**Kick-off: torque reaction arm for hand-guided nutrunners**

Assembly lines that tighten large vertical screws with hand-held angle nutrunners need a passive torque reaction arm. The tool's kick now goes into the worker's wrists, and the station cannot tell which screw was tightened. We will supply a complete set: arm, position sensing with its network connection, and support for the tool's weight.

**Use**
- Reaction torque: 220 Nm. Tool: 4 kg, with a round 40 mm head that is often oily.
- Screw distances from the arm's pivot differ by up to 550 mm. The screws lie up to 45° to each side of straight ahead.
- The station must tell apart screws 40 mm apart.
- The tool must lift 200 mm clear of the screws anywhere in the field.
- Parked straight ahead, no part of the set may stand more than 1,050 mm from the mounting face.
- The set, without the tool, weighs at most 7.5 kg.
- Duty is 1,000 tightenings a day for five years, in a hall with dust and oil mist.
- Workers run the arm into its ends at 1 m/s. If the tool's support is unhooked, arm and tool may fall from level. Nothing may break off.
- The arm must not drop when the tool is changed.

**Interfaces**
- Wall, post or trolley with two M8 threads side by side, 70 mm apart, at a height set for the job.
- An overhead rail. Riggers lift by an M6 eye bolt, DIN 580.
- 24 V DC and PROFINET.

**Business**
We expect 150 sets a year at a making cost of no more than €2,800. We have a general machine shop with sheet-metal work, welding and an assembly bench. Outside suppliers offer castings, forgings, mouldings, extrusions, printed parts, composites, springs, rubber, grinding, heat treatment and coatings, besides the usual catalogue components.

---

**1. What the torque does to an arm**

The arm swings freely about a vertical axis, so it answers 220 Nm with a side force at that axis and an equal one at the screw. With the tool 750 mm from the axis the force is 220/0.75 = 293 N. At 1,390 mm it is 158 N. Bending is nil at the swing axis and largest at the tool, and this settles the order of the tubes below.

**2. Getting 550 mm of travel into a short parked arm**

- A folding arm with two links and vertical hinges loses. Its first link can only push or pull along its own line. As the arm straightens, that line nears the screw and the lever disappears.
- A telescope with one moving stage loses on length. Base and wrist leave 434 mm for nested tubes, or 561 mm with the whole parking allowance used. After 550 mm of travel only 11 mm would still overlap.
- Two moving stages of 320 mm give 640 mm. At full reach the tubes still overlap by 106 and 112 mm.

The thinnest tube is fixed at the base and the thickest carries the wrist, where bending is largest. The tubes are 25 x 17, 32 x 28 and 38 x 35 mm. Near the wrist the outer tube sees about 202 Nm on 1,510 mm³, or 134 MPa. A 25 mm tube there would see 167 MPa.

**3. Tube material and section**

The tubes hold 279 cm³. In steel they would add 1.7 kg and take the set to 8.2 kg, over the limit. Aluminium is light enough but has about a third of the stiffness of carbon with 200 GPa axial plies. I estimate 12 mm of bending at the optical target in carbon, so aluminium would give about 34 mm and lose the beam.

The cost aim decides the section. Keyed tubes need special mandrels and matching guides, while round tubes are bought and ground. The price is that round tubes roll in each other, so the arm cannot hold torque about its own length. At 1° of pitch, 220 x sin 1° = 3.8 Nm reaches the hands.

**4. Guides that can be replaced**

At full reach the outer guides are 85 mm apart, and the piston side carries 158 x 0.81/0.085 = 1.5 kN. Each sliding joint has an acetal bush in the larger tube's mouth and a slit acetal ring on the smaller tube's tip. Bonded metal collars and pistons hold them and band the tube ends. Felt wipers keep out dust. A flat-wire ring retains each bush, so wearing parts change without breaking a bond.

**5. Ends of travel**

For a fall with an unhooked tool I estimate 40 J. Two hard polyurethane sleeves, 49 and 55 mm long, act in series at about 107 N/mm. They close 27 mm at 2.9 kN. Softer buffers take closing at 1 m/s: 0.5 x 5.3 kg x 1² = 2.7 J. A polyurethane pad behind the cradle ends the swing against the fork.

**6. Two axes at the base**

- *Pitch* runs on a 12 mm pin in flanged plastic bushes. It turns 30° up, to steel dogs inside the fork. A 50 N lift at full reach puts about 70 Nm on them, or 1.6 to 2.7 kN each, depending on where the block lands across the dog.
- *Swing* runs on another 12 mm pin, −63° to +50°. The side force of 293 N sits 30 mm from the pitch axis and adds only about 0.2 kN to each pitch bush.

Both axes are free and moved by hand. No motor, reducer or brake is needed. The fork is 42CrMo4 because its 4 mm web takes the side force in bending.

**7. Knowing which screw**

A 13-bit encoder is coupled directly to the swing pin. One count is 0.044°, or 1.1 mm at full reach. Two dowels and a pilot bore centre it.

An external draw wire would hang in the worker's way. A laser looks through the hollow tubes at a white target in the wrist instead, 504 to 1,144 mm away. No cable follows the telescope. The laser's plate sits on three jack screws for aiming.

Under full torque I estimate 0.8° of wind-up, which is 19 mm at the tool and almost half the screw spacing. The station therefore takes the position when the tool is set down and keeps it during tightening.

**8. Wrist and tool clamp**

At full reach the wrist takes 220 x 1,310/1,390 = 207 Nm. Lugs 35.1 mm apart turn this into 5.9 kN each. A hardened pin is pressed into both lugs, and the clamp turns on bronze bushes.

The clamp is split and closes with two M10 screws of class 10.9. At 65 Nm they give about 39 kN each. The bore is eased at each crown, so the head wedges on four flanks at 45°. At friction 0.1 the hold is 2 x 78 kN/cos 45° x 0.1 x 0.02 m = 440 Nm.

The eye-bolt thread is in the clamp body, so opening the clamp does not drop the arm. A bought 4 to 6 kg spring balancer carries 4 kg of tool and about 1.3 kg of arm.

**9. Supply and leads**

A bought IO-Link master joins both sensors to PROFINET and 24 V. Two M12 leads are tied to the guard over the encoder. Both cross the pitch axis in a loop, and the laser's lead also crosses the swing axis.

**10. Making 150 sets a year**

This volume does not call for dedicated moulds or patterns.

- Laser-cut: base plate, laser plate, thrust washers and felt wipers; encoder bracket and guard are also bent.
- Milled: base fork, cardan block, clamp halves and swing pad.
- Turned, then milled: cradle and wrist fork, both in aluminium.
- Turned: root, collars, pistons, guides, end ring, sleeve, target, pins and pin cap. The pivot pins are ground.
- Coiled from one flat wire: both retaining rings.
- Bought: tubes, polyurethane sleeves, bushes, sensors, coupling, master, balancer, safety rope and fasteners.

**11. Assembly and service**

1. Press the bushes into the fork, then pin and bolt it to the plate.
2. Join cradle and cardan block with the swing pin. Fit encoder, guard and laser.
3. Hang this head in the fork on the pitch pin.
4. Bond the collars to the tubes, push on the buffer sleeves, then bond on the pistons and snap on their rings. Bond the wrist while its cross pin sets the position.
5. Load the stages from behind, each followed by bush, retaining ring and wiper. Bond on the root and fix it in the cradle with four M6 screws.
6. Fit the clamp and wrist pin, hook up the balancer and plug in the leads.
7. Aim the laser at full reach and teach the screws.

For service, remove the four socket screws, pick out a wiper and retaining ring, and draw the stage out backward.

**12. Check against the brief**

| Target | Verdict |
|---|---|
| 220 Nm | Clamp grip met by calculation, 440 Nm on an oily head; about 280 Nm if the screw threads are dry. Whole arm to be tested |
| 4 kg tool, 40 mm head | Met: 4 + 1.3 = 5.3 kg on a balancer for 4 to 6 kg; on a 40 mm head the clamp halves keep 1 mm between them to draw on |
| 550 mm difference in distance | Met, 640 mm |
| 45° each side | Met, 50° on the worse side |
| Screws 40 mm apart | To be tested; guide play adds to the 1.1 mm count |
| 200 mm lift | Met, (30 + 670 x cos 45°) x sin 30° = 252 mm with the arm closed and swung 45°; the balancer's rope stop is set between the two heights, and the upper pad must touch only above it |
| 1,050 mm parked | Met, 923 mm |
| 7.5 kg | Met, 6.5 kg: 6.35 kg calculated and 0.15 kg allowed for the balancer's safety rope |
| Five-year duty, dust and oil | To be tested |
| End impacts and fall | Not met: both pitch stops are metal on metal, and at full reach the tool alone falls on the lower one with 4 x 9.81 x 1.42 x sin 135° = 39 J. Both need pads, on broader faces farther behind the pitch pin, since 1.6 kN on a dog's 9 x 2.4 mm would crush one at 74 MPa. The lower must sit just below level, worked out for arm and tool at full reach; then to be tested. The wrist's stops are metal on metal too: a tool dropping about the wrist alone brings 4 x 9.81 x 0.08 x sin 97° = 3.1 J. The stress where clamp and fork meet has to be worked out before release, and a pad added if it is too high |
| Tool change | Met, with the balancer at its rope stop |
| M8 mounting, M6 eye, rail, 24 V, PROFINET | Met but for the rail, which must also travel crosswise; the eye bolt and two trolleys for the rail are the rigger's, and the IO-Link master needs two M6 fixings of its own |
| €2,800 | Not costed; round bought tubes, catalogue units and no dedicated moulds serve it, but suppliers' prices and shop hours have to be added up before release |

Weak spots, and what must change:
- The arm is rated for one plane of screws, level with its base. Pitch is for lifting and parking. At the upper stop 220 x sin 30° = 110 Nm would reach the hands, so a switch on the pitch axis must let the tool run only near level. That need is missed: the angle at which the switch cuts out, its reliability, its place and its lead have to be worked out.
- The bore in the clamp's tang has little fatigue reserve. A plain 30 mm tang would leave 7 mm of metal beside it and, at 220 Nm and full reach on every cycle, be at its estimated limit. The tang therefore ends in a 36 mm eye with 10 mm beside the bore. Bending there is 92 MPa instead of 131, and I estimate a fifth less at the bore's edge. That reserve has still to be tested.
- The cross pin pierces the outer tube inside the bonded wrist joint. It stands upright, where the edges of its hole see nominally 28 MPa of bending. Lying level, it would pierce the sides that see 132 MPa. That joint needs a fatigue test.
- The balancer must follow the tool, and one straight rail lets it do so in one direction only. Elsewhere its rope slants and pulls the tool towards the rail. Let go there, it can swing into someone, so the rail must itself travel crosswise on two runways. A steel safety rope comes in the box. It ties the balancer's housing to a second trolley, so that it can still travel, and is set to let it drop 100 mm at most.

**13. Still open: the falling arm, the kick and the cost**

The model that follows has no pads on its pitch stops, no lower stop near level and no switch on the pitch axis. These hold up its release, and so do the stress at the wrist's stops and the cost, until both are worked out. The balancer's safety rope is not drawn either; only its 0.15 kg is counted. The travelling rail holds up only the installation, and needs the buyer's word.

design.py (build123d, millimetres) builds the pieces and their assembly, and ends with product, the parts list, where each made piece names the folder of its shop programs. Its other words: bodies: what moves as one, the first standing still; joins: how the copies of a body hold; joints: a tree, each at 0 in the pose drawn; holds_by: the pair that keeps a setting, or hand, or load; stops: copies that meet at the end of a range; couples: gears, screws, belts and cables; cables: drawn only; order: each copy with the way it comes from, and how far; show: about six seconds of the product at work; stands: false if it is held, hung or bolted down; mounted: what a wall, door or bench holds; in_place: wound, tied or threaded where it sits; yearly: how many are made in a year; spec: the ratings, loads, sizes and flows of such a product; drives: what moves each axis; tools: tool points with their payload. Part 1 of 3:

FILE: design.py
import math

from build123d import *


# Telescopic carbon reaction arm for 220 Nm, with position sensing, IO-Link master and spring balancer.
# Places count from where the swing axis crosses the arm's centre line.
PITCH_X = -30
WRIST_X = 670
TOOL_X = 750
STROKE = 320  # of each of the two stages
TORQUE = 220  # Nm

LEAD = 0.5  # lead-in chamfer
BOND = 0.2  # glue gap, on the diameter
RUN = 0.04  # play of a pin in its bushes
PRESS = 0.03  # interference of a ground pin in a reamed bore
GLIDE = 0.2  # play of a guide on its tube, which is ground to 0.1 either way
END_PLAY = 0.2
PITCHES = {3: 0.5, 4: 0.7, 6: 1, 8: 1.25, 10: 1.5}
CORES = {3: 2.5, 4: 3.3, 6: 5, 8: 6.8, 10: 8.5}
CLEAR = {3: 3.4, 4: 4.5, 6: 6.6, 8: 9, 10: 11}
CAP_HEADS = {3: (5.5, 2.5), 4: (7, 3), 6: (10, 5), 8: (13, 6), 10: (16, 8)}  # ISO 4762: head, key
SUNK_HEADS = {6: (13.44, 4), 8: (17.92, 5)}  # ISO 10642: head, key
NUTS = {8: (13, 6.8)}  # ISO 4032: flats, height

# Base plate
PLATE_X = -120
PLATE_L, PLATE_W, PLATE_T, PLATE_CORNER = 90, 45, 10, 5
MOUNT_SPOTS = [(-35, 0), (35, 0)]  # for two M8
PEG_D, PEG_SPOTS = 5, [(0, -17), (0, 17)]
CLOCK_D, CLOCK_SPOTS = 4, [(-12.5, -9), (12.5, 9)]
BASE_BOLT, BASE_BOLT_L = 8, 22  # class 10.9

# Base fork: the rated side force of 293 N bends its web to 190 MPa, so it is of quenched and tempered steel
FORK_X = PLATE_X + PLATE_T
FORK_W, FORK_H, FORK_T = 50, 30, 4
FORK_EDGE, CHEEK_EDGE = 2, 1.5
FORK_ROOT = 3.5  # inside corners
FORK_REACH = PITCH_X - FORK_X
CHEEK_HOLE_D, CHEEK_HOLE_AT, CHEEK_HOLE_PITCH = 4, 22, 16

# Upward stop: a shoulder in each side of the cardan block lands on a dog inside each cheek, while the guard is 3.5 mm clear of the wall
# that the plate is bolted to. 70 Nm, a lift of 50 N at full reach, is 2.3 kN and 155 MPa on each.
PITCH_UP, STOP_TORQUE = 30, 70
DOG_FROM, DOG_TO, DOG_TOP, DOG_H, DOG_T = 13, 22, 8, 5, FORK_ROOT  # behind the pitch axis and over the centre line
RELIEF_T, RELIEF_CORNER, BOSS_R = 3, 3, 10.5  # the dogs' way round the block

# Pitch and swing pivots
PIVOT_D, BUSH_OD, BUSH_FLANGE, BUSH_T = 12, 14, 20, 1
THRUST_BORE = 12.2
PITCH_PIN_L = FORK_W + 2 * BUSH_T + END_PLAY
LOCK_FLAT, LOCK_FLAT_L = 5.4, 6  # for the lock screws
PITCH_SCREW, PITCH_SCREW_L, PITCH_THREAD_L = 8, 16, 13
COLLAR_D, COLLAR_T, COLLAR_BORE = 17, 5, 8.4
SWING_PIN_Z0, SWING_PIN_Z1 = -24, 22
STUB_D, STUB_Z1, STUB_FLAT, STUB_FLAT_L = 6, 34, 2.6, 10
PULLER, PULLER_L = 6, 8  # thread to draw the pin by
SHIM_D, SHIM_T = 18, 1
CLIP_T, CLIP_GROOVE_D, CLIP_GROOVE_W = 1, 11.5, 1.1  # DIN 471, 12 x 1
TANG_PIN_D, TANG_PIN_L, TANG_SPOT_D = 5, 28, 9

# Cardan block
BLOCK_X0, BLOCK_THROAT, BLOCK_X1 = -42, -20, 10.5
BLOCK_W = FORK_W - 2 * FORK_T - 2 * BUSH_T - END_PLAY
BLOCK_H, BLOCK_EDGE = 40, 5
LUG_W, LUG_T, LUG_CORNER, LUG_ROOT = 25, 5, 7, 6.5
THROAT_R = 4.5
NOTCH_W, NOTCH_X, WINDOW_H = 17, -30.5, 28
BRACKET_SCREW, BRACKET_SCREW_L, BRACKET_THREAD_L = 4, 10, 8
BRACKET_SPOTS = [(-32, -12.5), (-32, 12.5)]
DOWEL_D, DOWEL_L, DOWEL_IN, DOWEL_PLAY = 3, 8, 5, 0.03  # ISO 2338; they centre and clock the encoder bracket
DOWEL_SPOTS = [(-24.5, y) for _, y in BRACKET_SPOTS]
LOCK_SCREW, LOCK_SCREW_L = 4, 10  # hold the block on the pitch pin
LOCK_SPOTS = [(PITCH_X, y) for _, y in BRACKET_SPOTS]

# Encoder: 58 mm clamping flange, 36 mm pilot, three M3 on a 48 mm circle, 6 mm shaft
ENCODER_Z = 66
FLANGE_D, FLANGE_T, PILOT_D, PILOT_L = 58, 8, 36, 10
PILOT_PLAY = 0.03  # g7 in H7
ENCODER_D, ENCODER_L, ENCODER_LID_T = 59, 58, 1
ENCODER_SHAFT_L = 15
ENCODER_SCREW, ENCODER_SCREW_L, ENCODER_CIRCLE = 3, 8, 48
HOOD_BACK, HOOD_SEAM, HOOD_X, HOOD_W, HOOD_Z0, HOOD_Z1, HOOD_WALL = 22, 41.5, 44.5, 58, 9, 56, 1
HOOD_PLUG, HOOD_SCREW = (-12, 46), (4, 51)
WINDOW_SPOT, WINDOW_SIZE, WINDOW_CUT, WINDOW_T = (3.5, 27), (13, 32), (5, 9), 0.5
COUPLING_D, COUPLING_L, COUPLING_Z, COUPLING_SCREW_AT = 22, 26, 23, 3.5
COUPLING_SCREW, COUPLING_SCREW_L = 4, 8

# Encoder bracket and guard
STRAP_W = 40
BRACKET_T, BRACKET_BEND, BRACKET_X, BRACKET_FOOT_X, BRACKET_CORNER = 3, 3, -44, -20, 5
RING_HOLES = 9
ACCESS_D = {3: 6, 4: 7.5}  # holes that pass a screw and its driver
KEY_WAY_W = 8  # lets a driver reach the rear encoder screw
GUARD_T, GUARD_BEND, GUARD_X, GUARD_TOP, GUARD_FOOT_X = 3, 3, -47, 148, -26
GUARD_ROOM = ENCODER_D / 2 + 1
GUARD_SCREW, GUARD_SCREW_L = 3, 6
GUARD_SPOTS = [(-35, -5), (-35, 5)]  # over the block's notch, where a driver reaches them
FINGER_ROOT, FINGER_TIP, FINGER_W, FINGER_HEAD_W, FINGER_HEAD_L, FINGER_CORNER = -11, 4, 4, 8, 5, 0.8
FINGER_SPOTS = [-(STRAP_W - FINGER_W) / 2, 0, (STRAP_W - FINGER_W) / 2]
TIE_X, TIE_W, TIE_T, TIE_HEAD = -6, 2.5, 1, (4.7, 5, 3.6)

# Cradle, with the swing tang behind and the tube socket in front
TANG_X, TANG_D = -9, 32
TANG_H = BLOCK_H - 2 * LUG_T - 2 * BUSH_T - END_PLAY
CRADLE_X, CRADLE_D, CRADLE_H, CRADLE_SIDE, CRADLE_EDGE = 21, 82, 58, -28.5, 12
POCKET_X0, POCKET_X1, POCKET_FLOOR = 29.5, 83.5, -15.5
SCALLOP_X, SCALLOP_R = 74.5, 15
CONE_X0, CONE_X1 = 94, 112
SOCKET_D, SOCKET_X, NOSE_L, NOSE_D = 56, 167, 9, 47
SOCKET_BORE = 42  # clears the collar on the outer tube's mouth
SOCKET_SCREW, SOCKET_SCREW_L, SOCKET_SEAT, SOCKET_SINK_D = 6, 8, 21.5, 12.5
SOCKET_SCREWS = [(126.5, 90), (126.5, 270), (134.5, 0), (134.5, 180)]  # place, turn about the arm from above
LENS_D, BEAM_D = 14, 16  # nothing in front of the lens is narrower than the beam's way

# Swing stops: a pad of 95 Shore A polyurethane, stretched over the tang behind the cradle, meets the rounded nose of either cheek.
# It takes the 2.7 J of arm and tool at 1 m/s within 8 degrees, at 55 Nm and 1.7 kN at most, before the cradle reaches a collar or screw.
# That is 230 MPa in the fork's web and 25 on a pitch bush.
PAD_NEAR, PAD_FAR, PAD_H, PAD_T, PAD_CORNER, PAD_GRIP = -28, 35, 40, 6, 12, 0.6
LOBE_FROM, LOBE_H, LOBE_T = 17, 28, 12  # thicker on the far side, where the cradle is wider

# Laser distance sensor, set off so that its beam lies on the centre line. It is screwed to a plate that one screw draws down on three jack screws.
# The plate turns on that screw and tilts on the rear jack, 1.5 degrees each way, which takes up a beam that is 1 degree off its case.
# It is aimed at full reach: midway between the settings at which the reading drops off the target.
LASER_X, LASER_Y, LASER_SIDE, LASER_T = 32, -11, 50, 20
LASER_HOLE_IN, LASER_SCREW, LASER_SCREW_L = 3.5, 3, 20
LASER_SPOTS = [(LASER_X + a, LASER_Y + a) for a in (LASER_HOLE_IN, LASER_SIDE - LASER_HOLE_IN)]
AIM_T, AIM_CORNER = 4, 3  # the plate
AIM_Z = -LASER_T / 2 - AIM_T
AIM_SCREW, AIM_SCREW_L, JACK_SCREW_L, AIM_SEAT, AIM_SINK_D = 3, 12, 8, -23, 9  # all from below
AIM_SPOT, JACK_SPOTS = (60, 8), [(37, 8), (76, -5), (76, 21)]
LASER_PLUG_X, LASER_PLUG_Y = 39.5, 52
LASER_KEY_X, LASER_KEY_D, LASER_LAMP_X, LASER_LAMP_SIZE = 46, 6, 65, (2.5, 11)

# Telescope: the thinnest tube is fast in the socket, the thickest carries the wrist. The axial plies give 200 GPa.
# At full reach and 220 Nm the target moves 12 mm off the beam by bending and 3 by play, of its 16.5; the middle tube's tip 6, of its 14.
# The cradle then winds up 0.8 degrees: the station takes the position when the tool is set down, and keeps it while the tool runs.
OUTER_D = 38
MIDDLE_D, INNER_D, INNER_BORE = 32, 25, 17
TUBE_GAP = 1.5  # all round, between a tube and the next
MOUTH_X, INNER_TIP_X, MIDDLE_TIP_X = 146, 580, 586
ROOT_D, ROOT_L, ROOT_LIP, ROOT_BORE, ROOT_PLAY = 38, 32, 2, 18, 0.04
ROOT_LAND = 4  # one at each end of the glue pocket; they point the tube within 0.1 degree

# No tube is grooved, and only the outer one is bored, for the cross pin: bonded metal collars and pistons band the ends that the guides pry, and take the stops' loads.
# At full reach and 220 Nm the outer guides, 85 mm apart, take 1.6 kN, which is about 10 MPa across the fibre at the mouth.
# Nothing that wears is bonded. With a wiper and a retaining ring picked out, a stage draws out backward,
# and its slit piston ring, buffer and slit bush come off over the piston.
END_STEP, STEP_EDGE = 1, 0.3  # ground off a tube's end where a piston or collar lies flush
MOUTH_COLLARS = {  # by the tube that slides in it: outside, the end that it is bonded on, lap, groove as deep as DIN 472
    INNER_D: (MIDDLE_D, MIDDLE_D - 2 * END_STEP, 30, 0.7),
    MIDDLE_D: (41, OUTER_D, 13, 1),
}
SEAT_STEP, SEAT_PLAY = 0.5, 0.06  # the collar's shoulder for the bush's flange; the bush in its tube
WIPER_AT, WIPER_T, WIPER_GRIP = 1, 2, 0.8
RETAINER_AT, RETAINER_W, RETAINER_DEPTH, RETAINER_PLAY = 4.5, 1.5, 1.7, 0.1  # one flat wire for both rings, which passes between collar and tube
RETAINER_GAP, RETAINER_SPRING = 25, 8  # degrees: the gap as fitted, and how much wider it is when free
MOUTH_AT, MOUTH_L, MOUTH_FLANGE, MOUTH_LEAD = RETAINER_AT + RETAINER_W, 28, 2, 0.2
PISTON_HEEL, PISTON_RING_L, PISTON_LIP, PISTON_PLAY = 4, 24, 3, 0.1
PISTON_WALL, PISTON_BARB, PISTON_CLEAR, GUIDE_SLIT = 0.8, 0.5, 0.4, 2

# Outward, two sleeves of hard polyurethane in series (107 N/mm) stop a run-out. The empty arm, dropped from level, brings 7 J: 11 mm at 1.2 kN.
# With an unhooked tool it brings 40 J: 27 mm at 2.9 kN, short of solid; that is 48 MPa on a bush and 2 MPa in a collar's bond.
# Inward, the target buffer and the socket buffer take the 2.7 J of arm and tool at 1 m/s: 3.2 mm at 1.7 kN.
BUFFER_WALL, BUFFER_GRIP = 1, 1
TARGET_BUFFER_L, SOCKET_BUFFER_L, END_BUFFER_D = 12, 4, 33
ROOT_X = MOUTH_X - SOCKET_BUFFER_L - ROOT_L

# Wrist
SLEEVE_X, SLEEVE_D, SHOULDER_X = 599, 44, 638
FLARE_D, FLARE_L, TAPER_L = 46, 2.5, 7  # the sleeve's lip; the fork's blend into the sleeve
END_RING_D, END_RING_T = 48, 2
TARGET_D, TARGET_T, TARGET_HUB_D, TARGET_PLUG_L = 34, 2, 27, 5
SPIGOT_X, SPIGOT_BORE = MIDDLE_TIP_X + TARGET_BUFFER_L + TARGET_T, 26
SPIGOT_ROOT = 4  # radius where every tightening bends the spigot; the tube ends short of it, and the sleeve's mouth clears it
# The wrist takes 207 Nm at full reach: 5.9 kN on each lug, 66 MPa in its bore and 64 in its net section, and 113 MPa at the edge of a bronze bush.
# The pin is pressed into both lugs, so it can neither fret nor turn under its screw; its steps keep the journal clear of them.
WRIST_D, WRIST_THROAT, WRIST_LUG_R, WRIST_TIP = 46, 652, 15, 13.5
HOLLOW_D, HOLLOW_X = 40, 642
HOLLOW_CORNER = 6.5
WRIST_HOLE_D, WRIST_HOLE_BACK, WRIST_HOLE_PITCH = 4, 14, 8
CROSS_PIN_X, CROSS_PIN_D, CROSS_PIN_L = 617, 8, 43
WRIST_PIN_D, WRIST_BUSH_OD, WRIST_BUSH_FLANGE, WRIST_BUSH_L = 14, 16, 22, 12
FAR_LUG_BORE, NEAR_LUG_BORE = 14.5, 13.5
PIN_SEAT, PIN_HEAD_D, PIN_HEAD_T, PIN_CAP_T, PIN_SINK_D = 21, 17, 2, 4, 20
WRIST_SCREW, WRIST_SCREW_L, WRIST_THREAD_L = 6, 16, 14

# Tool clamp. Both halves stop short of the bore's centre: on a 40 mm tool head 1 mm stays open for the screws to draw on. Empty, it is shut.
# The crown of each half is eased, so that any head is wedged on four flanks, 45 degrees or more from the screws' line.
# Two screws of class 10.9 at 65 Nm give 39 kN each (365 MPa under their washers), or 25 kN if their threads are dry.
# They hold 435 Nm on an oily head (friction 0.1), or 280 with dry threads; on a clean head, half as much again.
CLAMP_D, CLAMP_W, CLAMP_T, CLAMP_BORE, CLAMP_GAP, CLAMP_EDGE = 108, 100, 30, 40, 1, 1.5
NECK_W, NECK_R = 26, 6.5
NECK_END_R, NECK_END_L = 18, 20  # the eye round the wrist bore, and its length to the plain neck: 207 Nm bends it to 92 MPa beside the bore
NECK_L = TOOL_X - WRIST_X
WRIST_SLOT = NECK_W + 2 * BUSH_T + END_PLAY
CROWN_ANGLE, CROWN_EASE = 45, 0.3
CLAMP_SCREW, CLAMP_SCREW_L, CLAMP_SCREW_Y, CLAMP_SEAT, CLAMP_SINK_D = 10, 35, 39, 15, 17
CLAMP_WASHER_BORE, CLAMP_WASHER_D, CLAMP_WASHER_T = 10.5, 16, 1.5
CLAMP_THREAD_L = 21
EYE_THREAD, EYE_THREAD_L, EYE_SPOT = 6, 14, (-31, -32)  # the arm hangs by this thread: it takes the rigger's M6 eye bolt, DIN 580, 75 kg

# IO-Link master, its back in line with the base plate's
MASTER_Y, MASTER_Z = 312, 34
MASTER_L, MASTER_W, MASTER_T, MASTER_CROWN, MASTER_EDGE = 226, 63, 22, 5, 2
EARTH_X, EARTH_W, EARTH_Y = 15, 9, -107.5  # notch for the earth strap
HEIGHT = MASTER_L / 2 - MASTER_Z  # of the centre line above the lowest point of the set
PORT_D, PORT_T, PORT_DEPTH, PORT_X, PORT_PITCH, PORT_FIRST = 18.4, 0.6, 10, 15.5, 25.5, 6
PORT_SPOTS = [(x, PORT_FIRST + k * PORT_PITCH) for k in range(4) for x in (-PORT_X, PORT_X)]
USED_PORTS = PORT_SPOTS[0:4:2]
LABEL_W, LABEL_H, LABEL_T, LABEL_ABOVE = 20.5, 7, 1, 12.75
LABEL_SPOTS = [(x, y + LABEL_ABOVE) for x, y in PORT_SPOTS] + [(x, y) for x in (-17, 17) for y in (-21, -103)]
LAMP_SPOTS = [(x, -7.5) for x in (-18.5, -13.5, -4.7, 0, 4.7, 13.5, 18.5)]
POWER_Y, FLAP_Y, BUS_Y, MASTER_HOLE_Y = -40.5, -67, -88, 105
MASTER_RECESS_W, MASTER_RECESS_T = 10.4, 4
M12 = 12  # IEC 61076-2 round connectors, M12 x 1
PLUG_D, PLUG_REACH, PLUG_ELBOW, PLUG_ARM, LEAD_D = 14.5, 7, 9.5, 18, 4

# Spring balancer: its rope hangs plumb over the tool axis. The hook goes on an eye in the clamp body's thread, not on the tool,
# so the arm stays up when the clamp is opened. It carries 4 kg of tool and 1.3 kg of arm; the tool is changed with the rope at its stop.
# The thread lies 32 mm beside the centre line, which leaves the hand 1.5 Nm to keep the tool upright.
BALANCER_Z, BALANCER_D, BALANCER_L, BALANCER_WALL, COVER_T = 708, 146, 61, 3, 2
ROPE_R, ROPE_BACK, ROPE_D = 59, 25, 2
ROPE_L = 2000
OUTLET_D, OUTLET_L, GUIDE_T = 27.5, 76, 4
HANGER = [(-68, 25), (-57, 86), (39, 86), (61, 74), (69, 20)]
HANGER_T, HANGER_HOLE_D, HANGER_HOLES = 9, 11, [(-48, 75), (37, 75), (50, 66)]
PAWL_BOSS = (-36, 68)
COVER_NOTCH_TURN, COVER_NOTCH = 27, (3, 8)
HUB_D, HUB_FLATS, HUB_FLATS_L, HUB_L, HUB_CAP_L = 34, 30, 7, 19, 13
CAP_SLOT_R, CAP_SLOT_W, CAP_SLOT_ARC, CAP_DISH_D, CAP_RING_D, CAP_TURN = 13, 2.5, 60, 29, 19, 10
WIRE_D, WIRE_Z, WIRE_KNEE, WIRE_TIP_L = 2.5, 15.5, (-63, -22), 8
SPINDLE_D, DRUM_BEARING_D, DRUM_BEARING_W = 12, 28, 8
DRUM_Z0, DRUM_Z1, DRUM_ROOM_R, DRUM_GROOVES, GROOVE_PITCH = 5, 55, 46, 6, 4
SPIRAL_T, SPIRAL_TURNS = 0.8, 14
BALL_D, ROPE_STOP_D, FERRULE_D, FERRULE_L, FERRULE_DROP = 30, 14, 8.5, 25, 82
ROPE_EYE_R, ROPE_EYE_DROP = 6, 114.5
BALL_Z = BALANCER_Z - OUTLET_L - GUIDE_T - BALL_D / 2
HOOK_L, HOOK_WIRE, HOOK_WIDE, HOOK_EYE, HOOK_LOW, HOOK_TIP = 60, 6, 30, 9, 10, 33  # DIN 5299 C

UP = (Align.CENTER, Align.CENTER, Align.MIN)
DOWN = (Align.CENTER, Align.CENTER, Align.MAX)


def face_at(point, normal):
    return Plane(origin=point, z_dir=normal).location


def radial(x, turn, r):
    """A place r from the centre line, looking outward."""
    return Pos(x, 0, 0) * Rot(turn, 0, 0) * Pos(0, 0, r)


def bore(d, depth):
    """A hole down from each current location."""
    Cylinder(d / 2, depth, align=DOWN, mode=Mode.SUBTRACT)


def countersink(d):
    Cone(0, d / 2, d / 2, align=DOWN, mode=Mode.SUBTRACT)


def drill_depth(size, length):
    return length + 3 * PITCHES[size]


def tapped(size, length):
    bore(size, length)
    bore(CORES[size], drill_depth(size, length))


def half_section(points, plane=Plane.XZ):
    with BuildSketch(plane) as section:
        with BuildLine():
            Polyline(*points, close=True)
        make_face()
    return section.sketch


def channel(x, z0, z1, t, bend, reach):
    """Side view of a strip bent to a C that opens toward +x."""
    with BuildSketch(Plane.XZ) as side:
        with Locations((x, (z0 + z1) / 2)):
            RectangleRounded(2 * reach, z1 - z0, bend + t, align=(Align.MIN, Align.CENTER))
            with Locations((t, 0)):
                RectangleRounded(2 * reach, z1 - z0 - 2 * t, bend, align=(Align.MIN, Align.CENTER), mode=Mode.SUBTRACT)
            Rectangle(reach, z1 - z0, align=(Align.MIN, Align.CENTER), mode=Mode.INTERSECT)
    return side.sketch


def slab(x0, x1, y0, y1, z0, z1, mode=Mode.ADD):
    with Locations((x0, y0, z0)):
        Box(x1 - x0, y1 - y0, z1 - z0, align=Align.MIN, mode=mode)


def washer(inside, outside, t):
    with BuildPart() as ring:
        with BuildSketch():
            Circle(outside / 2)
            Circle(inside / 2, mode=Mode.SUBTRACT)
        extrude(amount=t)
    return ring.part


def sleeve(inside, outside, length, lead=LEAD):
    """A turned ring with a lead-in at both ends of its bore."""
    with BuildPart() as ring:
        Cylinder(outside / 2, length, align=UP)
        Hole(inside / 2)
        chamfer(ring.edges().filter_by(GeomType.CIRCLE).sort_by(SortBy.RADIUS)[:2], lead)
    return ring.part


# ---------------------------------------------------------------- base


def plate_outline():
    with BuildSketch() as outline:
        Rectangle(PLATE_L, PLATE_W)
        chamfer(outline.vertices(), PLATE_CORNER)
    return outline.sketch


def make_base_plate():
    with BuildPart() as plate:
        extrude(plate_outline(), PLATE_T)
        for d, spots in ((CLEAR[8], MOUNT_SPOTS), (PEG_D, PEG_SPOTS), (CLOCK_D, CLOCK_SPOTS), (CLEAR[BASE_BOLT], [(0, 0)])):
            with Locations(*spots):
                Hole(d / 2)
        with Locations(face_at((0, 0, 0), (0, 0, -1))):
            countersink(SUNK_HEADS[BASE_BOLT][0])
    return plate.part


def dog_outline():
    """Plan of a stop dog with its two root fillets, standing on the x axis."""
    with BuildSketch() as plan:
        Rectangle(DOG_TO - DOG_FROM + 2 * DOG_T, DOG_T, align=(Align.CENTER, Align.MIN))
        with Locations((0, DOG_T)), GridLocations(DOG_TO - DOG_FROM + 2 * DOG_T, 0, 2, 1):
            Circle(DOG_T, mode=Mode.SUBTRACT)
    return plan.sketch


def cheek_envelope():
    """The cheeks' side view, across the whole width, with the outer edges rounded."""
    with BuildPart() as envelope:
        with BuildSketch(Plane.YZ):
            SlotCenterToCenter(2 * FORK_REACH, FORK_H, rotation=90)
        extrude(amount=FORK_W / 2, both=True)
        fillet([e for side in envelope.faces().filter_by(Axis.X) for e in side.edges()], CHEEK_EDGE)
    return envelope.part


def make_base_fork():
    inside = FORK_W / 2 - FORK_T
    with BuildPart() as fork:
        with BuildSketch(Plane.XZ):
            RectangleRounded(FORK_W, 2 * FORK_REACH, FORK_EDGE, align=(Align.CENTER, Align.MIN))
            with Locations((0, FORK_T)):
                RectangleRounded(FORK_W - 2 * FORK_T, 2 * FORK_REACH, FORK_ROOT, align=(Align.CENTER, Align.MIN), mode=Mode.SUBTRACT)
        extrude(amount=FORK_H / 2, both=True)
        add(cheek_envelope(), mode=Mode.INTERSECT)
        with BuildSketch(Plane.YZ):
            with Locations((0, FORK_REACH)):
                Circle(BUSH_OD / 2)
            with Locations((0, CHEEK_HOLE_AT)), GridLocations(CHEEK_HOLE_PITCH, 0, 2, 1):
                Circle(CHEEK_HOLE_D / 2)
        extrude(amount=FORK_W, both=True, mode=Mode.SUBTRACT)
        for s in (-1, 1):
            root = Plane((s * inside, DOG_TOP, FORK_REACH - (DOG_FROM + DOG_TO) / 2), x_dir=(0, 0, s), z_dir=(0, -1, 0))
            extrude(root * dog_outline(), DOG_H, dir=(0, -1, 0))
        with Locations(*[face_at((s * inside, 0, FORK_REACH), (-s, 0, 0)) for s in (-1, 1)]):
            countersink(BUSH_OD + 2 * LEAD)
        Hole(CLEAR[BASE_BOLT] / 2)
        with Locations(*CLOCK_SPOTS):
            Hole(CLOCK_D / 2)
    return fork.part


def make_pitch_pin():
    with BuildPart() as pin:
        Cylinder((PIVOT_D - RUN) / 2, PITCH_PIN_L)
        chamfer(pin.edges().filter_by(GeomType.CIRCLE), LEAD)
        with Locations(*[face_at((0, 0, s * PITCH_PIN_L / 2), (0, 0, s)) for s in (-1, 1)]):
            tapped(PITCH_SCREW, PITCH_THREAD_L)
        with Locations(*[(0, LOCK_FLAT, y) for _, y in LOCK_SPOTS]):
            Box(PIVOT_D, PIVOT_D, LOCK_FLAT_L, align=(Align.CENTER, Align.MIN, Align.CENTER), mode=Mode.SUBTRACT)
    return pin.part


def make_thrust_washer():
    return washer(THRUST_BORE, BUSH_FLANGE, BUSH_T)


def make_pitch_collar():
    with BuildPart() as collar:
        Cylinder(COLLAR_D / 2, COLLAR_T, align=UP)
        chamfer(collar.edges().sort_by(Axis.Z)[-1], LEAD)
        Hole(COLLAR_BORE / 2)
    return collar.part


# ---------------------------------------------------------------- cardan joint and encoder mount


def block_outline():
    with BuildSketch() as plan:
        with Locations((BLOCK_X0, 0)):
            Rectangle(BLOCK_THROAT - BLOCK_X0, BLOCK_W, align=(Align.MIN, Align.CENTER))
            Rectangle(BLOCK_X1 - BLOCK_X0, LUG_W, align=(Align.MIN, Align.CENTER))
        fillet(plan.vertices().group_by(Axis.X)[-1], LUG_CORNER)
        fillet([v for v in plan.vertices() if abs(v.X - BLOCK_THROAT) < 0.01 and abs(v.Y) < BLOCK_W / 2 - 0.01], LUG_ROOT)
        with Locations((BLOCK_X0, 0)):
            SlotCenterToCenter(2 * (NOTCH_X - BLOCK_X0), NOTCH_W, mode=Mode.SUBTRACT)
    return plan.sketch


def on_shoulder(behind):
    """The point of the block's side, about the pitch axis, that lands on the dog's top so far behind that axis."""
    up = math.radians(PITCH_UP)
    return DOG_TOP * math.sin(up) - behind * math.cos(up), DOG_TOP * math.cos(up) + behind * math.sin(up)


def block_land():
    """What stays of the block's side, about the pitch axis: the boss, and the field above it that ends in the stop shoulder."""
    reach = 2 * BLOCK_H
    with BuildSketch() as land:
        Polygon((0, 0), (reach, 0), (reach, reach), on_shoulder(reach), on_shoulder(0), align=None)
        Circle(BOSS_R)
        fillet([v for v in land.vertices() if -BOSS_R < v.X < 0 < v.Y < BOSS_R], RELIEF_CORNER)
    return land.sketch


def make_cardan_block():
    with BuildPart() as block:
        extrude(block_outline(), BLOCK_H / 2, both=True)
        with BuildSketch(Plane.YZ):
            RectangleRounded(BLOCK_W, BLOCK_H, BLOCK_EDGE)
            with Locations((0, -BOSS_R)):
                Rectangle(BLOCK_W, BLOCK_H, align=(Align.CENTER, Align.MAX), mode=Mode.SUBTRACT)
            RectangleRounded(BLOCK_W - 2 * RELIEF_T, BLOCK_H, BLOCK_EDGE)  # the dogs pass its lower edges
        extrude(amount=2 * BLOCK_H, both=True, mode=Mode.INTERSECT)
        for s in (-1, 1):
            with BuildSketch(Plane.XZ.offset(s * BLOCK_W / 2)):
                with Locations((PITCH_X, 0)):
                    Rectangle(BLOCK_H, 2 * BLOCK_H)
                    add(block_land(), mode=Mode.SUBTRACT)
            extrude(amount=-s * RELIEF_T, mode=Mode.SUBTRACT)
        with Locations(*[Location((PITCH_X - BOSS_R, s * BLOCK_W / 2, 0), (0, 0, 45)) for s in (-1, 1)]):
            Box(LEAD * math.sqrt(2), LEAD * math.sqrt(2), BOSS_R, mode=Mode.SUBTRACT)  # leads the bosses in between the bushes
        with BuildSketch(Plane.XZ):
            with Locations((BLOCK_THROAT, 0)):
                RectangleRounded(BLOCK_H, BLOCK_H - 2 * LUG_T, THROAT_R, align=(Align.MIN, Align.CENTER))
            with Locations((PITCH_X, 0)):
                Circle(PIVOT_D / 2)
        extrude(amount=BLOCK_W, both=True, mode=Mode.SUBTRACT)
        with BuildSketch(Plane.YZ.offset(BLOCK_X0)):
            SlotOverall(WINDOW_H, NOTCH_W, rotation=90)
        extrude(amount=-BLOCK_X0, mode=Mode.SUBTRACT)
        with Locations(*[face_at((PITCH_X, s * BLOCK_W / 2, 0), (0, s, 0)) for s in (-1, 1)]):
            countersink(PIVOT_D + 2 * LEAD)
        Hole(BUSH_OD / 2)
        with Locations(*[radial(0, turn, LUG_T - BLOCK_H / 2) for turn in (0, 180)]):
            countersink(BUSH_OD + 2 * LEAD)
        with Locations(*[(x, y, BLOCK_H / 2) for x, y in BRACKET_SPOTS]):
            tapped(BRACKET_SCREW, BRACKET_THREAD_L)
        with Locations(*[(x, y, BLOCK_H / 2) for x, y in DOWEL_SPOTS]):
            bore(DOWEL_D, DOWEL_IN)
            bore(DOWEL_D - 0.2, DOWEL_IN + 1)
        with Locations(*[face_at((x, y, -BLOCK_H / 2), (0, 0, -1)) for x, y in LOCK_SPOTS]):
            bore(LOCK_SCREW, BLOCK_H / 2)
    return block.part


CLIP_Z = -BLOCK_H / 2 - SHIM_T - CLIP_GROOVE_W


def make_swing_pin():
    with BuildPart() as pin:
        with Locations((0, 0, SWING_PIN_Z0)):
            Cylinder((PIVOT_D - RUN) / 2, SWING_PIN_Z1 - SWING_PIN_Z0, align=UP)
            chamfer(pin.edges().filter_by(GeomType.CIRCLE), LEAD)
            Cylinder((STUB_D - RUN / 2) / 2, STUB_Z1 - SWING_PIN_Z0, align=UP)
        chamfer(pin.edges().sort_by(Axis.Z)[-1], LEAD)
        with BuildSketch(Plane.XY.offset(CLIP_Z)):
            Circle(PIVOT_D)
            Circle(CLIP_GROOVE_D / 2, mode=Mode.SUBTRACT)
        extrude(amount=CLIP_GROOVE_W, mode=Mode.SUBTRACT)
        slab(-STUB_D, STUB_D, -STUB_D, -STUB_FLAT, STUB_Z1 - STUB_FLAT_L, STUB_Z1, Mode.SUBTRACT)
        with Locations(face_at((0, 0, 0), (0, 1, 0))):
            Hole(TANG_PIN_D / 2)
        with Locations(face_at((0, 0, SWING_PIN_Z0), (0, 0, -1))):
            tapped(PULLER, PULLER_L)
    return pin.part


def bracket_foot(back):
    with BuildSketch() as foot:
        with Locations((back, 0)):
            Rectangle(BRACKET_FOOT_X - back, STRAP_W, align=(Align.MIN, Align.CENTER))
        fillet(foot.vertices().group_by(Axis.X)[-1], BRACKET_CORNER)
        with Locations((BRACKET_FOOT_X, 0)):
            SlotCenterToCenter(2 * (BRACKET_FOOT_X + ENCODER_CIRCLE / 2), KEY_WAY_W, mode=Mode.SUBTRACT)
    return foot.sketch


def bracket_ring(back, pilot_bore=PILOT_D):
    with BuildSketch() as ring:
        Circle(FLANGE_D / 2)
        Rectangle(-back, STRAP_W, align=(Align.MAX, Align.CENTER))
        fillet([v for v in ring.vertices() if back + 1 < v.X < 0 and abs(abs(v.Y) - STRAP_W / 2) < 0.01], BRACKET_CORNER)
        Circle(pilot_bore / 2, mode=Mode.SUBTRACT)
        with PolarLocations(ENCODER_CIRCLE / 2, RING_HOLES, 180):
            Circle(CLEAR[ENCODER_SCREW] / 2, mode=Mode.SUBTRACT)
    return ring.sketch


def make_encoder_bracket():
    """Pilot bore and dowel holes are cut together after bending: they put the encoder within 0.1 of the swing axis, and keep its zero."""
    flat_from = BRACKET_X + BRACKET_T + BRACKET_BEND
    with BuildPart() as bracket:
        extrude(channel(BRACKET_X, BLOCK_H / 2, ENCODER_Z, BRACKET_T, BRACKET_BEND, flat_from - BRACKET_X + 1), STRAP_W / 2, both=True)
        extrude(Pos(0, 0, BLOCK_H / 2) * bracket_foot(flat_from), BRACKET_T)
        extrude(Pos(0, 0, ENCODER_Z) * bracket_ring(flat_from), -BRACKET_T)
        for d, spots in ((CLEAR[BRACKET_SCREW], BRACKET_SPOTS), (DOWEL_D + DOWEL_PLAY, DOWEL_SPOTS), (ACCESS_D[GUARD_SCREW], GUARD_SPOTS)):
            with Locations(*[(x, y, BLOCK_H / 2 + BRACKET_T) for x, y in spots]):
                bore(d, BRACKET_T)
        for d, spots in ((CLEAR[GUARD_SCREW], GUARD_SPOTS), (ACCESS_D[BRACKET_SCREW], BRACKET_SPOTS)):
            with Locations(*[(x, y, ENCODER_Z) for x, y in spots]):
                bore(d, BRACKET_T)
    return bracket.part


def guard_foot(back):
    with BuildSketch() as foot:
        with Locations((back, 0)):
            Rectangle(GUARD_FOOT_X - back, STRAP_W, align=(Align.MIN, Align.CENTER))
        fillet(foot.vertices().group_by(Axis.X)[-1], 2 * FINGER_CORNER)
        Circle(GUARD_ROOM, mode=Mode.SUBTRACT)
    return foot.sketch


def guard_roof(back):
    """The three T-shaped fingers take the ties of the sensor leads."""
    with BuildSketch() as roof:
        with Locations((back, 0)):
            Rectangle(FINGER_ROOT - back, STRAP_W, align=(Align.MIN, Align.CENTER))
        with Locations(*[(FINGER_TIP, y) for y in FINGER_SPOTS]):
            Rectangle(FINGER_TIP - FINGER_ROOT, FINGER_W, align=(Align.MAX, Align.CENTER))
            Rectangle(FINGER_HEAD_L, FINGER_HEAD_W, align=(Align.MAX, Align.CENTER))
        fillet([v for v in roof.vertices() if v.X > back + 1], FINGER_CORNER)
    return roof.sketch


def make_guard():
    flat_from = GUARD_X + GUARD_T + GUARD_BEND
    with BuildPart() as guard:
        extrude(channel(GUARD_X, ENCODER_Z, GUARD_TOP, GUARD_T, GUARD_BEND, flat_from - GUARD_X + 1), STRAP_W / 2, both=True)
        extrude(Pos(0, 0, ENCODER_Z) * guard_foot(flat_from), GUARD_T)
        extrude(Pos(0, 0, GUARD_TOP) * guard_roof(flat_from), -GUARD_T)
        with Locations(*[(x, y, ENCODER_Z + GUARD_T) for x, y in GUARD_SPOTS]):
            bore(GUARD_SCREW, GUARD_T)
    return guard.part


# ---------------------------------------------------------------- cradle


TANG_PROFILE = [(TANG_X, TANG_D / 2 - LEAD), (TANG_X + LEAD, TANG_D / 2), (CRADLE_X, TANG_D / 2), (CRADLE_X, CRADLE_D / 2)]
SOCKET_PROFILE = [(CONE_X0, CRADLE_D / 2), (CONE_X1, SOCKET_D / 2), (SOCKET_X - NOSE_L, SOCKET_D / 2), (SOCKET_X, NOSE_D / 2)]


def make_cradle():
    with BuildPart() as cradle:
        revolve(half_section([(TANG_X, 0), *TANG_PROFILE, *SOCKET_PROFILE, (SOCKET_X, 0)]), Axis.X)
        with BuildSketch(Plane.YZ) as section:
            with Locations((CRADLE_SIDE, 0)):
                RectangleRounded(2 * CRADLE_D, CRADLE_H, CRADLE_EDGE, align=(Align.MIN, Align.CENTER))
            Circle(CRADLE_D / 2, mode=Mode.INTERSECT)
            fillet([v for v in section.vertices() if v.X > 0 and abs(v.Y) > 1], CRADLE_EDGE)
        extrude(amount=2 * SOCKET_X, both=True, mode=Mode.INTERSECT)
        for z in (-CRADLE_H - TANG_H / 2, TANG_H / 2):
            slab(TANG_X, CRADLE_X, -TANG_D, TANG_D, z, z + CRADLE_H, Mode.SUBTRACT)
        slab(POCKET_X0, POCKET_X1, -CRADLE_D, CRADLE_D, POCKET_FLOOR, CRADLE_H, Mode.SUBTRACT)
        with Locations((SCALLOP_X, 0, CRADLE_H / 2)):
            bore(2 * SCALLOP_R, CRADLE_H / 2 - POCKET_FLOOR)
        with Locations(face_at((SOCKET_X, 0, 0), (1, 0, 0))):
            bore(SOCKET_BORE, SOCKET_X - ROOT_X - ROOT_L)
            bore(ROOT_D, SOCKET_X - ROOT_X)
            bore(BEAM_D, SOCKET_X - POCKET_X1)
        with Locations(face_at((ROOT_X + ROOT_L, 0, 0), (1, 0, 0))):
            countersink(ROOT_D + 2 * LEAD)
        with Locations(*[radial(x, turn, SOCKET_SEAT) for x, turn in SOCKET_SCREWS]):
            Cylinder(SOCKET_SINK_D / 2, SOCKET_D, align=UP, mode=Mode.SUBTRACT)
            bore(CLEAR[SOCKET_SCREW], SOCKET_SEAT)
        Hole(PIVOT_D / 2)
        with Locations(radial(0, 0, TANG_H / 2), radial(0, 180, TANG_H / 2)):
            countersink(PIVOT_D + 2 * LEAD)
        with Locations(radial(0, 90, TANG_PIN_L / 2), radial(0, 270, TANG_PIN_L / 2)):
            Cylinder(TANG_SPOT_D / 2, TANG_D, align=UP, mode=Mode.SUBTRACT)
            bore(TANG_PIN_D, TANG_PIN_L / 2)
        for d, spots in ((CLEAR[AIM_SCREW], [AIM_SPOT]), (AIM_SCREW, JACK_SPOTS)):
            with Locations(*[(x, y, AIM_SEAT) for x, y in spots]):
                Cylinder(d / 2, POCKET_FLOOR - AIM_SEAT, align=UP, mode=Mode.SUBTRACT)
                bore(AIM_SINK_D, CRADLE_H)
    return cradle.part


def pad_outline():
    """The hole is the tang's section, a little small."""
    with BuildSketch() as tang:
        Circle((TANG_D - PAD_GRIP) / 2)
        Rectangle(TANG_D, TANG_H - PAD_GRIP, mode=Mode.INTERSECT)
    with BuildSketch() as outline:
        with Locations((PAD_NEAR, 0)):
            RectangleRounded(PAD_FAR - PAD_NEAR, PAD_H, PAD_CORNER, align=(Align.MIN, Align.CENTER))
        add(tang.sketch, mode=Mode.SUBTRACT)
    return outline.sketch


def make_swing_buffer():
    with BuildPart() as pad:
        extrude(pad_outline(), LOBE_T)
        with BuildSketch(Plane.XY.offset(PAD_T)):
            Rectangle(3 * PAD_FAR, 2 * PAD_H)
            with Locations((LOBE_FROM, 0)):
                Rectangle(PAD_FAR, LOBE_H, align=(Align.MIN, Align.CENTER), mode=Mode.SUBTRACT)
        extrude(amount=LOBE_T, mode=Mode.SUBTRACT)
    return pad.part


def laser_plate_outline():
    with BuildSketch() as outline, Locations((LASER_X, LASER_Y)):
        RectangleRounded(LASER_SIDE, LASER_SIDE, AIM_CORNER, align=Align.MIN)
    return outline.sketch


def make_laser_plate():
    with BuildPart() as plate:
        extrude(laser_plate_outline(), AIM_T)
        with Locations(*LASER_SPOTS):
            Hole(LASER_SCREW / 2)
        with Locations(AIM_SPOT):
            Hole(AIM_SCREW / 2)
    return plate.part


# ---------------------------------------------------------------- telescope


ROOT_HOLES = [Pos(0, 0, x - ROOT_X) * Rot(0, 0, turn) * Rot(0, -90, 0) * Pos(0, 0, ROOT_D / 2) for x, turn in SOCKET_SCREWS]


def glue_pocket():
    """Radius and height in the tube root, from the front land to the rear one."""
    land, front, rear = (INNER_D + ROOT_PLAY) / 2, ROOT_L - ROOT_LAND, ROOT_LIP + ROOT_LAND
    return [(land, front), (land + BOND / 2, front - LEAD), (land + BOND / 2, rear + LEAD), (land, rear)]


def make_tube_root():
    with BuildPart() as root:
        Cylinder((ROOT_D - ROOT_PLAY) / 2, ROOT_L, align=UP)
        chamfer(root.edges().sort_by(Axis.Z)[0], 2 * LEAD)
        with Locations((0, 0, ROOT_L)):
            bore(ROOT_BORE, ROOT_L)
            bore(INNER_D + ROOT_PLAY, ROOT_L - ROOT_LIP)
            countersink(INNER_D + ROOT_PLAY + 2 * LEAD)
        revolve(half_section([(0, ROOT_L - ROOT_LAND), *glue_pocket(), (0, ROOT_LIP + ROOT_LAND)]), Axis.Z, mode=Mode.SUBTRACT)
        with Locations(*ROOT_HOLES):
            bore(SOCKET_SCREW, ROOT_D / 2)
    return root.part


TUBE_AT = MOUTH_AT + MOUTH_FLANGE  # where a tube ends in its collar
INNER_X, TUBE_X = ROOT_X + ROOT_LIP, MOUTH_X + TUBE_AT
INNER_L, MIDDLE_L, OUTER_L = INNER_TIP_X - INNER_X, MIDDLE_TIP_X - TUBE_X, SHOULDER_X - SPIGOT_ROOT - TUBE_X

# The sleeves reach from the pistons back to where the bushes end their stroke, and so keep more than three diameters of each tube in the next.
BUFFER_X = MOUTH_X + MOUTH_AT + MOUTH_L + STROKE
PISTON_L = PISTON_HEEL + PISTON_RING_L + PISTON_LIP
INNER_PISTON_X, MIDDLE_PISTON_X = INNER_TIP_X - PISTON_L, MIDDLE_TIP_X - PISTON_L


def mouth_sizes(d):
    """Bore of the tube that slides on one of diameter d, and bore and grooves of that tube's collar."""
    inside = d + 2 * TUBE_GAP
    return inside, inside + 2 * SEAT_STEP, inside + 2 * (SEAT_STEP + MOUTH_COLLARS[d][3])


def stepped_tube(inside, d, length, lap=0):
    """Ground down at the tip for the piston, and over the lap of a collar at the other end."""
    with BuildPart() as tube:
        Cylinder(d / 2 - END_STEP, length, align=UP)
        with Locations((0, 0, lap)):
            Cylinder(d / 2, length - lap - PISTON_L, align=UP)
        chamfer([tube.edges().sort_by(Axis.Z)[k] for k in (0, -1)], STEP_EDGE)
        Hole(inside / 2)
    return tube.part


def make_inner_tube():
    return stepped_tube(INNER_BORE, INNER_D, INNER_L)


def make_middle_tube():
    return stepped_tube(mouth_sizes(INNER_D)[0], MIDDLE_D, MIDDLE_L, MOUTH_COLLARS[INNER_D][2])


def make_outer_tube():
    with BuildPart() as tube:
        add(washer(mouth_sizes(MIDDLE_D)[0], OUTER_D, OUTER_L))
        with Locations(face_at((0, 0, CROSS_PIN_X - TUBE_X), (1, 0, 0))):  # upright, where the side force strains the tube least
            Hole(CROSS_PIN_D / 2)
    return tube.part


MOUTH_GROOVES = [(WIPER_AT, WIPER_T), (RETAINER_AT, RETAINER_W + RETAINER_PLAY)]


def mouth_collar(d):
    outside, end, lap, _ = MOUTH_COLLARS[d]
    _, seat, groove = mouth_sizes(d)
    with BuildPart() as collar:
        Cylinder(outside / 2, TUBE_AT + lap, align=UP)
        chamfer(collar.edges().sort_by(Axis.Z)[0], LEAD)
        Hole(seat / 2)
        with Locations((0, 0, TUBE_AT + lap)):
            bore(end + BOND, lap)
            countersink(end + BOND + 2 * STEP_EDGE)
        for start, wide in MOUTH_GROOVES:
            with Locations((0, 0, start)):
                Cylinder(groove / 2, wide, align=UP, mode=Mode.SUBTRACT)
    return collar.part


def make_middle_mouth_collar():
    return mouth_collar(INNER_D)


def make_outer_mouth_collar():
    return mouth_collar(MIDDLE_D)


def bush_sizes(d):
    """Bore, outside and flange."""
    inside, seat, _ = mouth_sizes(d)
    return d + GLIDE, inside - SEAT_PLAY, seat - GLIDE


def mouth_bush(d):
    inside, outside, flange = bush_sizes(d)
    with BuildPart() as bush:
        Cylinder(outside / 2, MOUTH_L, align=UP)
        Cylinder(flange / 2, MOUTH_FLANGE, align=UP)
        Hole(inside / 2)
        chamfer(bush.edges().group_by(Axis.Z)[-1], MOUTH_LEAD)
        slab(-GUIDE_SLIT / 2, GUIDE_SLIT / 2, 0, flange, 0, MOUTH_L, Mode.SUBTRACT)
    return bush.part


def make_middle_mouth_bush():
    return mouth_bush(INNER_D)


def make_outer_mouth_bush():
    return mouth_bush(MIDDLE_D)


def piston_sizes(d):
    """Bore, groove, lip and heel of the piston on a tube of diameter d."""
    inside = d - 2 * END_STEP + BOND
    groove = inside + 2 * PISTON_WALL
    return inside, groove, groove + 2 * PISTON_BARB, mouth_sizes(d)[0] - 2 * PISTON_CLEAR


def piston(d):
    """The buffer bears on its heel; the ring in its groove only guides."""
    inside, groove, lip, heel = piston_sizes(d)
    with BuildPart() as body:
        Cylinder(groove / 2, PISTON_L, align=UP)
        Cylinder(heel / 2, PISTON_HEEL, align=UP)
        with Locations((0, 0, PISTON_L)):
            Cylinder(lip / 2, PISTON_LIP - PISTON_PLAY, align=DOWN)
        chamfer(body.edges().sort_by(Axis.Z)[-1], LEAD)
        Hole(inside / 2)
    return body.part


def make_inner_piston():
    return piston(INNER_D)


def make_middle_piston():
    return piston(MIDDLE_D)


def piston_ring_sizes(d):
    return piston_sizes(d)[1], mouth_sizes(d)[0] - GLIDE


def piston_ring(d):
    inside, outside = piston_ring_sizes(d)
    with BuildPart() as ring:
        Cylinder(outside / 2, PISTON_RING_L, align=UP)
        chamfer(ring.edges().sort_by(Axis.Z)[-1], LEAD)
        Hole(inside / 2)
        slab(-GUIDE_SLIT / 2, GUIDE_SLIT / 2, 0, outside, 0, PISTON_RING_L, Mode.SUBTRACT)
    return ring.part


def make_inner_piston_ring():
    return piston_ring(INNER_D)

def make_middle_piston_ring():
    return piston_ring(MIDDLE_D)


def retaining_ring(d):
    """Flat spring wire that opens into its groove."""
    with BuildPart() as ring:
        with BuildSketch(Plane.XZ), Locations((mouth_sizes(d)[2] / 2, 0)):
            Rectangle(RETAINER_DEPTH, RETAINER_W, align=(Align.MAX, Align.MIN))
        revolve(axis=Axis.Z, revolution_arc=360 - RETAINER_GAP)
    return ring.part


def make_middle_retaining_ring():
    return retaining_ring(INNER_D)


def make_outer_retaining_ring():
    return retaining_ring(MIDDLE_D)


def wiper(d):
    return washer(d - WIPER_GRIP, mouth_sizes(d)[2], WIPER_T)


def make_middle_wiper():
    return wiper(INNER_D)


def make_outer_wiper():
    return wiper(MIDDLE_D)


# Each buffer is stretched over what carries it: that diameter, its own, its length and hardness.
BUFFERS = {
    "Inner buffer": (INNER_D, INNER_D + 2 * BUFFER_WALL, INNER_PISTON_X - BUFFER_X, "64 Shore D"),
    "Middle buffer": (MIDDLE_D, MIDDLE_D + 2 * BUFFER_WALL, MIDDLE_PISTON_X - BUFFER_X, "64 Shore D"),
    "Socket buffer": (INNER_D, END_BUFFER_D, SOCKET_BUFFER_L, "90 Shore A"),
    "Target buffer": (TARGET_HUB_D, END_BUFFER_D, TARGET_BUFFER_L, "90 Shore A"),
}


def make_buffer(name):
    d, outside, length, _ = BUFFERS[name]
    return washer(d - BUFFER_GRIP, outside, length)


# ---------------------------------------------------------------- wrist and clamp


def make_end_ring():
    with BuildPart() as ring:
        Cylinder(END_RING_D / 2, END_RING_T, align=UP)
        chamfer(ring.edges().sort_by(Axis.Z)[-1], LEAD)
        Hole((OUTER_D + BOND) / 2)
    return ring.part


SPIGOT_D = mouth_sizes(MIDDLE_D)[0] - BOND
SLEEVE_L, SLEEVE_MOUTH = SHOULDER_X - SLEEVE_X, SPIGOT_D + 2 * SPIGOT_ROOT
SLEEVE_PROFILE = [(SLEEVE_D / 2, 0), (SLEEVE_D / 2, SLEEVE_L - FLARE_L - LEAD), (FLARE_D / 2, SLEEVE_L - LEAD), (FLARE_D / 2, SLEEVE_L)]


def make_wrist_sleeve():
    with BuildPart() as part:
        revolve(half_section([(0, 0), *SLEEVE_PROFILE, (0, SLEEVE_L)]), Axis.Z)
        Hole((OUTER_D + BOND) / 2)
        with Locations((0, 0, SLEEVE_L)):
            countersink(OUTER_D + BOND + 2 * LEAD)
        with Locations(face_at((0, 0, 0), (0, 0, -1))):
            countersink(SLEEVE_MOUTH)
        with Locations(face_at((0, 0, SHOULDER_X - CROSS_PIN_X), (1, 0, 0))):
            Hole(CROSS_PIN_D / 2)
    return part.part


def hollow_outline():
    with BuildSketch() as outline:
        Circle(HOLLOW_D / 2)
        Rectangle(WRIST_SLOT, HOLLOW_D, mode=Mode.INTERSECT)
        fillet([v for v in outline.vertices() if abs(abs(v.X) - WRIST_SLOT / 2) < 0.01], HOLLOW_CORNER)
    return outline.sketch


def make_wrist_fork():
    """The origin lies on the wrist axis."""
    rear, shoulder, throat = SPIGOT_X - WRIST_X, SHOULDER_X - WRIST_X, WRIST_THROAT - WRIST_X
    with BuildPart() as fork:
        revolve(half_section([(rear, 0), (rear, SPIGOT_D / 2 - LEAD), (rear + LEAD, SPIGOT_D / 2), (shoulder, SPIGOT_D / 2), (shoulder, SLEEVE_D / 2), (shoulder + TAPER_L, WRIST_D / 2), (WRIST_TIP, WRIST_D / 2), (WRIST_TIP, 0)]), Axis.X)
        fillet(fork.edges().filter_by(GeomType.CIRCLE).filter_by_position(Axis.X, shoulder - LEAD, shoulder + LEAD).sort_by(SortBy.RADIUS)[0], SPIGOT_ROOT)
        with BuildSketch(Plane.XZ):
            with Locations((throat, 0)):
                Rectangle(WRIST_D, 2 * WRIST_D, align=(Align.MIN, Align.CENTER))
            with Locations((throat, 0)):
                SlotCenterToCenter(-2 * throat, 2 * WRIST_LUG_R, mode=Mode.SUBTRACT)
        extrude(amount=WRIST_D, both=True, mode=Mode.SUBTRACT)
        slab(throat, WRIST_D, -WRIST_SLOT / 2, WRIST_SLOT / 2, -WRIST_D, WRIST_D, Mode.SUBTRACT)
        extrude(Plane.YZ.offset(HOLLOW_X - WRIST_X) * hollow_outline(), WRIST_THROAT - HOLLOW_X, mode=Mode.SUBTRACT)
        with Locations(face_at((rear, 0, 0), (-1, 0, 0))):
            bore(SPIGOT_BORE, throat - rear)
            countersink(SPIGOT_BORE + 2 * LEAD)
        with BuildSketch(Plane.XZ):
            Circle(NEAR_LUG_BORE / 2)
            with Locations((-WRIST_HOLE_BACK, 0)), GridLocations(0, WRIST_HOLE_PITCH, 1, 2):
                Circle(WRIST_HOLE_D / 2)
        extrude(amount=WRIST_D, both=True, mode=Mode.SUBTRACT)
        with Locations((CROSS_PIN_X - WRIST_X, 0, 0)):
            Hole(CROSS_PIN_D / 2)
        with Locations(radial(0, 90, PIN_SEAT), radial(0, 270, PIN_SEAT)):
            Cylinder(PIN_SINK_D / 2, WRIST_D, align=UP, mode=Mode.SUBTRACT)
        with Locations(radial(0, 270, PIN_SEAT)):
            bore(FAR_LUG_BORE, PIN_SEAT)
            countersink(FAR_LUG_BORE + 2 * LEAD)
        with Locations(radial(0, 270, -WRIST_SLOT / 2)):
            countersink(NEAR_LUG_BORE + LEAD)
    return fork.part


def make_target():
    """The end of the hub and the white buffer round it are the laser's face. The telescope breathes past the laser."""
    with BuildPart() as target:
        Cylinder(TARGET_HUB_D / 2, TARGET_BUFFER_L, align=UP)
        chamfer(target.edges().sort_by(Axis.Z)[-1], LEAD)
        Cylinder(TARGET_D / 2, TARGET_T, align=DOWN)
        Cylinder((SPIGOT_BORE - BOND) / 2, TARGET_T + TARGET_PLUG_L, align=DOWN)
    return target.part


def make_cross_pin():
    with BuildPart() as pin:
        Cylinder((CROSS_PIN_D - BOND) / 2, CROSS_PIN_L)
        chamfer(pin.edges().sort_by(Axis.Z)[-1], LEAD)
    return pin.part


def wrist_pin_shank():
    """Radius and height, from under the head: seat in the far lug, journal, seat in the near lug."""
    far, journal, near = (FAR_LUG_BORE + PRESS) / 2, (WRIST_PIN_D - RUN) / 2, (NEAR_LUG_BORE + PRESS) / 2
    first, second = PIN_SEAT - WRIST_SLOT / 2, PIN_SEAT + WRIST_SLOT / 2
    return [(far, 0), (far, first - LEAD), (journal, first), (journal, second - LEAD), (near, second), (near, 2 * PIN_SEAT - LEAD), (near - LEAD, 2 * PIN_SEAT)]


def make_wrist_pin():
    with BuildPart() as pin:
        revolve(half_section([(0, 0), *wrist_pin_shank(), (0, 2 * PIN_SEAT)]), Axis.Z)
        Cylinder(PIN_HEAD_D / 2, PIN_HEAD_T, align=DOWN)
        fillet(pin.edges().filter_by(GeomType.CIRCLE).filter_by_position(Axis.Z, 0, 0).sort_by(SortBy.RADIUS)[0], LEAD)
        chamfer(pin.edges().sort_by(Axis.Z)[0], LEAD)
        with Locations((0, 0, 2 * PIN_SEAT)):
            tapped(WRIST_SCREW, WRIST_THREAD_L)
    return pin.part


def make_pin_cap():
    with BuildPart() as cap:
        Cylinder(PIN_HEAD_D / 2, PIN_CAP_T, align=UP)
        chamfer(cap.edges().sort_by(Axis.Z)[-1], LEAD)
        with Locations((0, 0, PIN_CAP_T)):
            bore(CLEAR[WRIST_SCREW], PIN_CAP_T)
            countersink(SUNK_HEADS[WRIST_SCREW][0])
    return cap.part


def clamp_outline(side):
    """Plan of the body (side -1), with its neck, or of the cap (side 1)."""
    with BuildSketch() as plan:
        Circle(CLAMP_D / 2)
        Rectangle(2 * CLAMP_D, CLAMP_W, mode=Mode.INTERSECT)
        if side < 0:
            Rectangle(NECK_L + CLAMP_T / 2, NECK_W, align=(Align.MAX, Align.CENTER))
            fillet([v for v in plan.vertices() if -CLAMP_D / 2 < v.X < 0 and abs(abs(v.Y) - NECK_W / 2) < 0.01], NECK_R)
    return plan.sketch


def tool_bore(side):
    """Cut to suit the nutrunner's head, and eased at the crown on that side."""
    r, flank = CLAMP_BORE / 2, math.radians(CROWN_ANGLE)
    ends = [(side * r * math.cos(flank), s * r * math.sin(flank)) for s in (-1, 1)]
    with BuildSketch() as section:
        with BuildLine():
            ThreePointArc(ends[0], (side * (r + CROWN_EASE), 0), ends[1])
            ThreePointArc(ends[1], (-side * r, 0), ends[0])
        make_face()
    return section.sketch


def clamp_half(side):
    with BuildPart() as half:
        extrude(clamp_outline(side), CLAMP_T / 2, both=True)
        rims = half.edges().group_by(Axis.Z)
        chamfer([e for e in rims[0] + rims[-1] if e.center().X > 1 - NECK_L - CLAMP_T / 2], CLAMP_EDGE)
        with Locations((side * CLAMP_GAP / 2, 0, 0)):
            Box(CLAMP_D, CLAMP_D, CLAMP_D, align=(Align.MAX if side > 0 else Align.MIN, Align.CENTER, Align.CENTER), mode=Mode.SUBTRACT)
        with Locations(*[Location((side * CLAMP_GAP / 2, 0, s * CLAMP_T / 2), (0, 45, 0)) for s in (-1, 1)]):
            Box(LEAD * math.sqrt(2), CLAMP_D, LEAD * math.sqrt(2), mode=Mode.SUBTRACT)
        extrude(tool_bore(side), CLAMP_T, both=True, mode=Mode.SUBTRACT)
    return half.part


def neck_end():
    """The eye on the wrist axis, blended into the neck's section."""
    with BuildPart() as end:
        with BuildSketch(Plane.XZ) as side:
            Rectangle(NECK_END_L, CLAMP_T, align=(Align.MIN, Align.CENTER))
            Circle(NECK_END_R)
            fillet([v for v in side.vertices() if v.X < NECK_END_L - 1], NECK_R)
        extrude(amount=NECK_W / 2, both=True)
        chamfer([e for face in end.faces().filter_by(Axis.Y) for e in face.edges() if e.center().X < NECK_END_L - 1], CLAMP_EDGE)
    return end.part
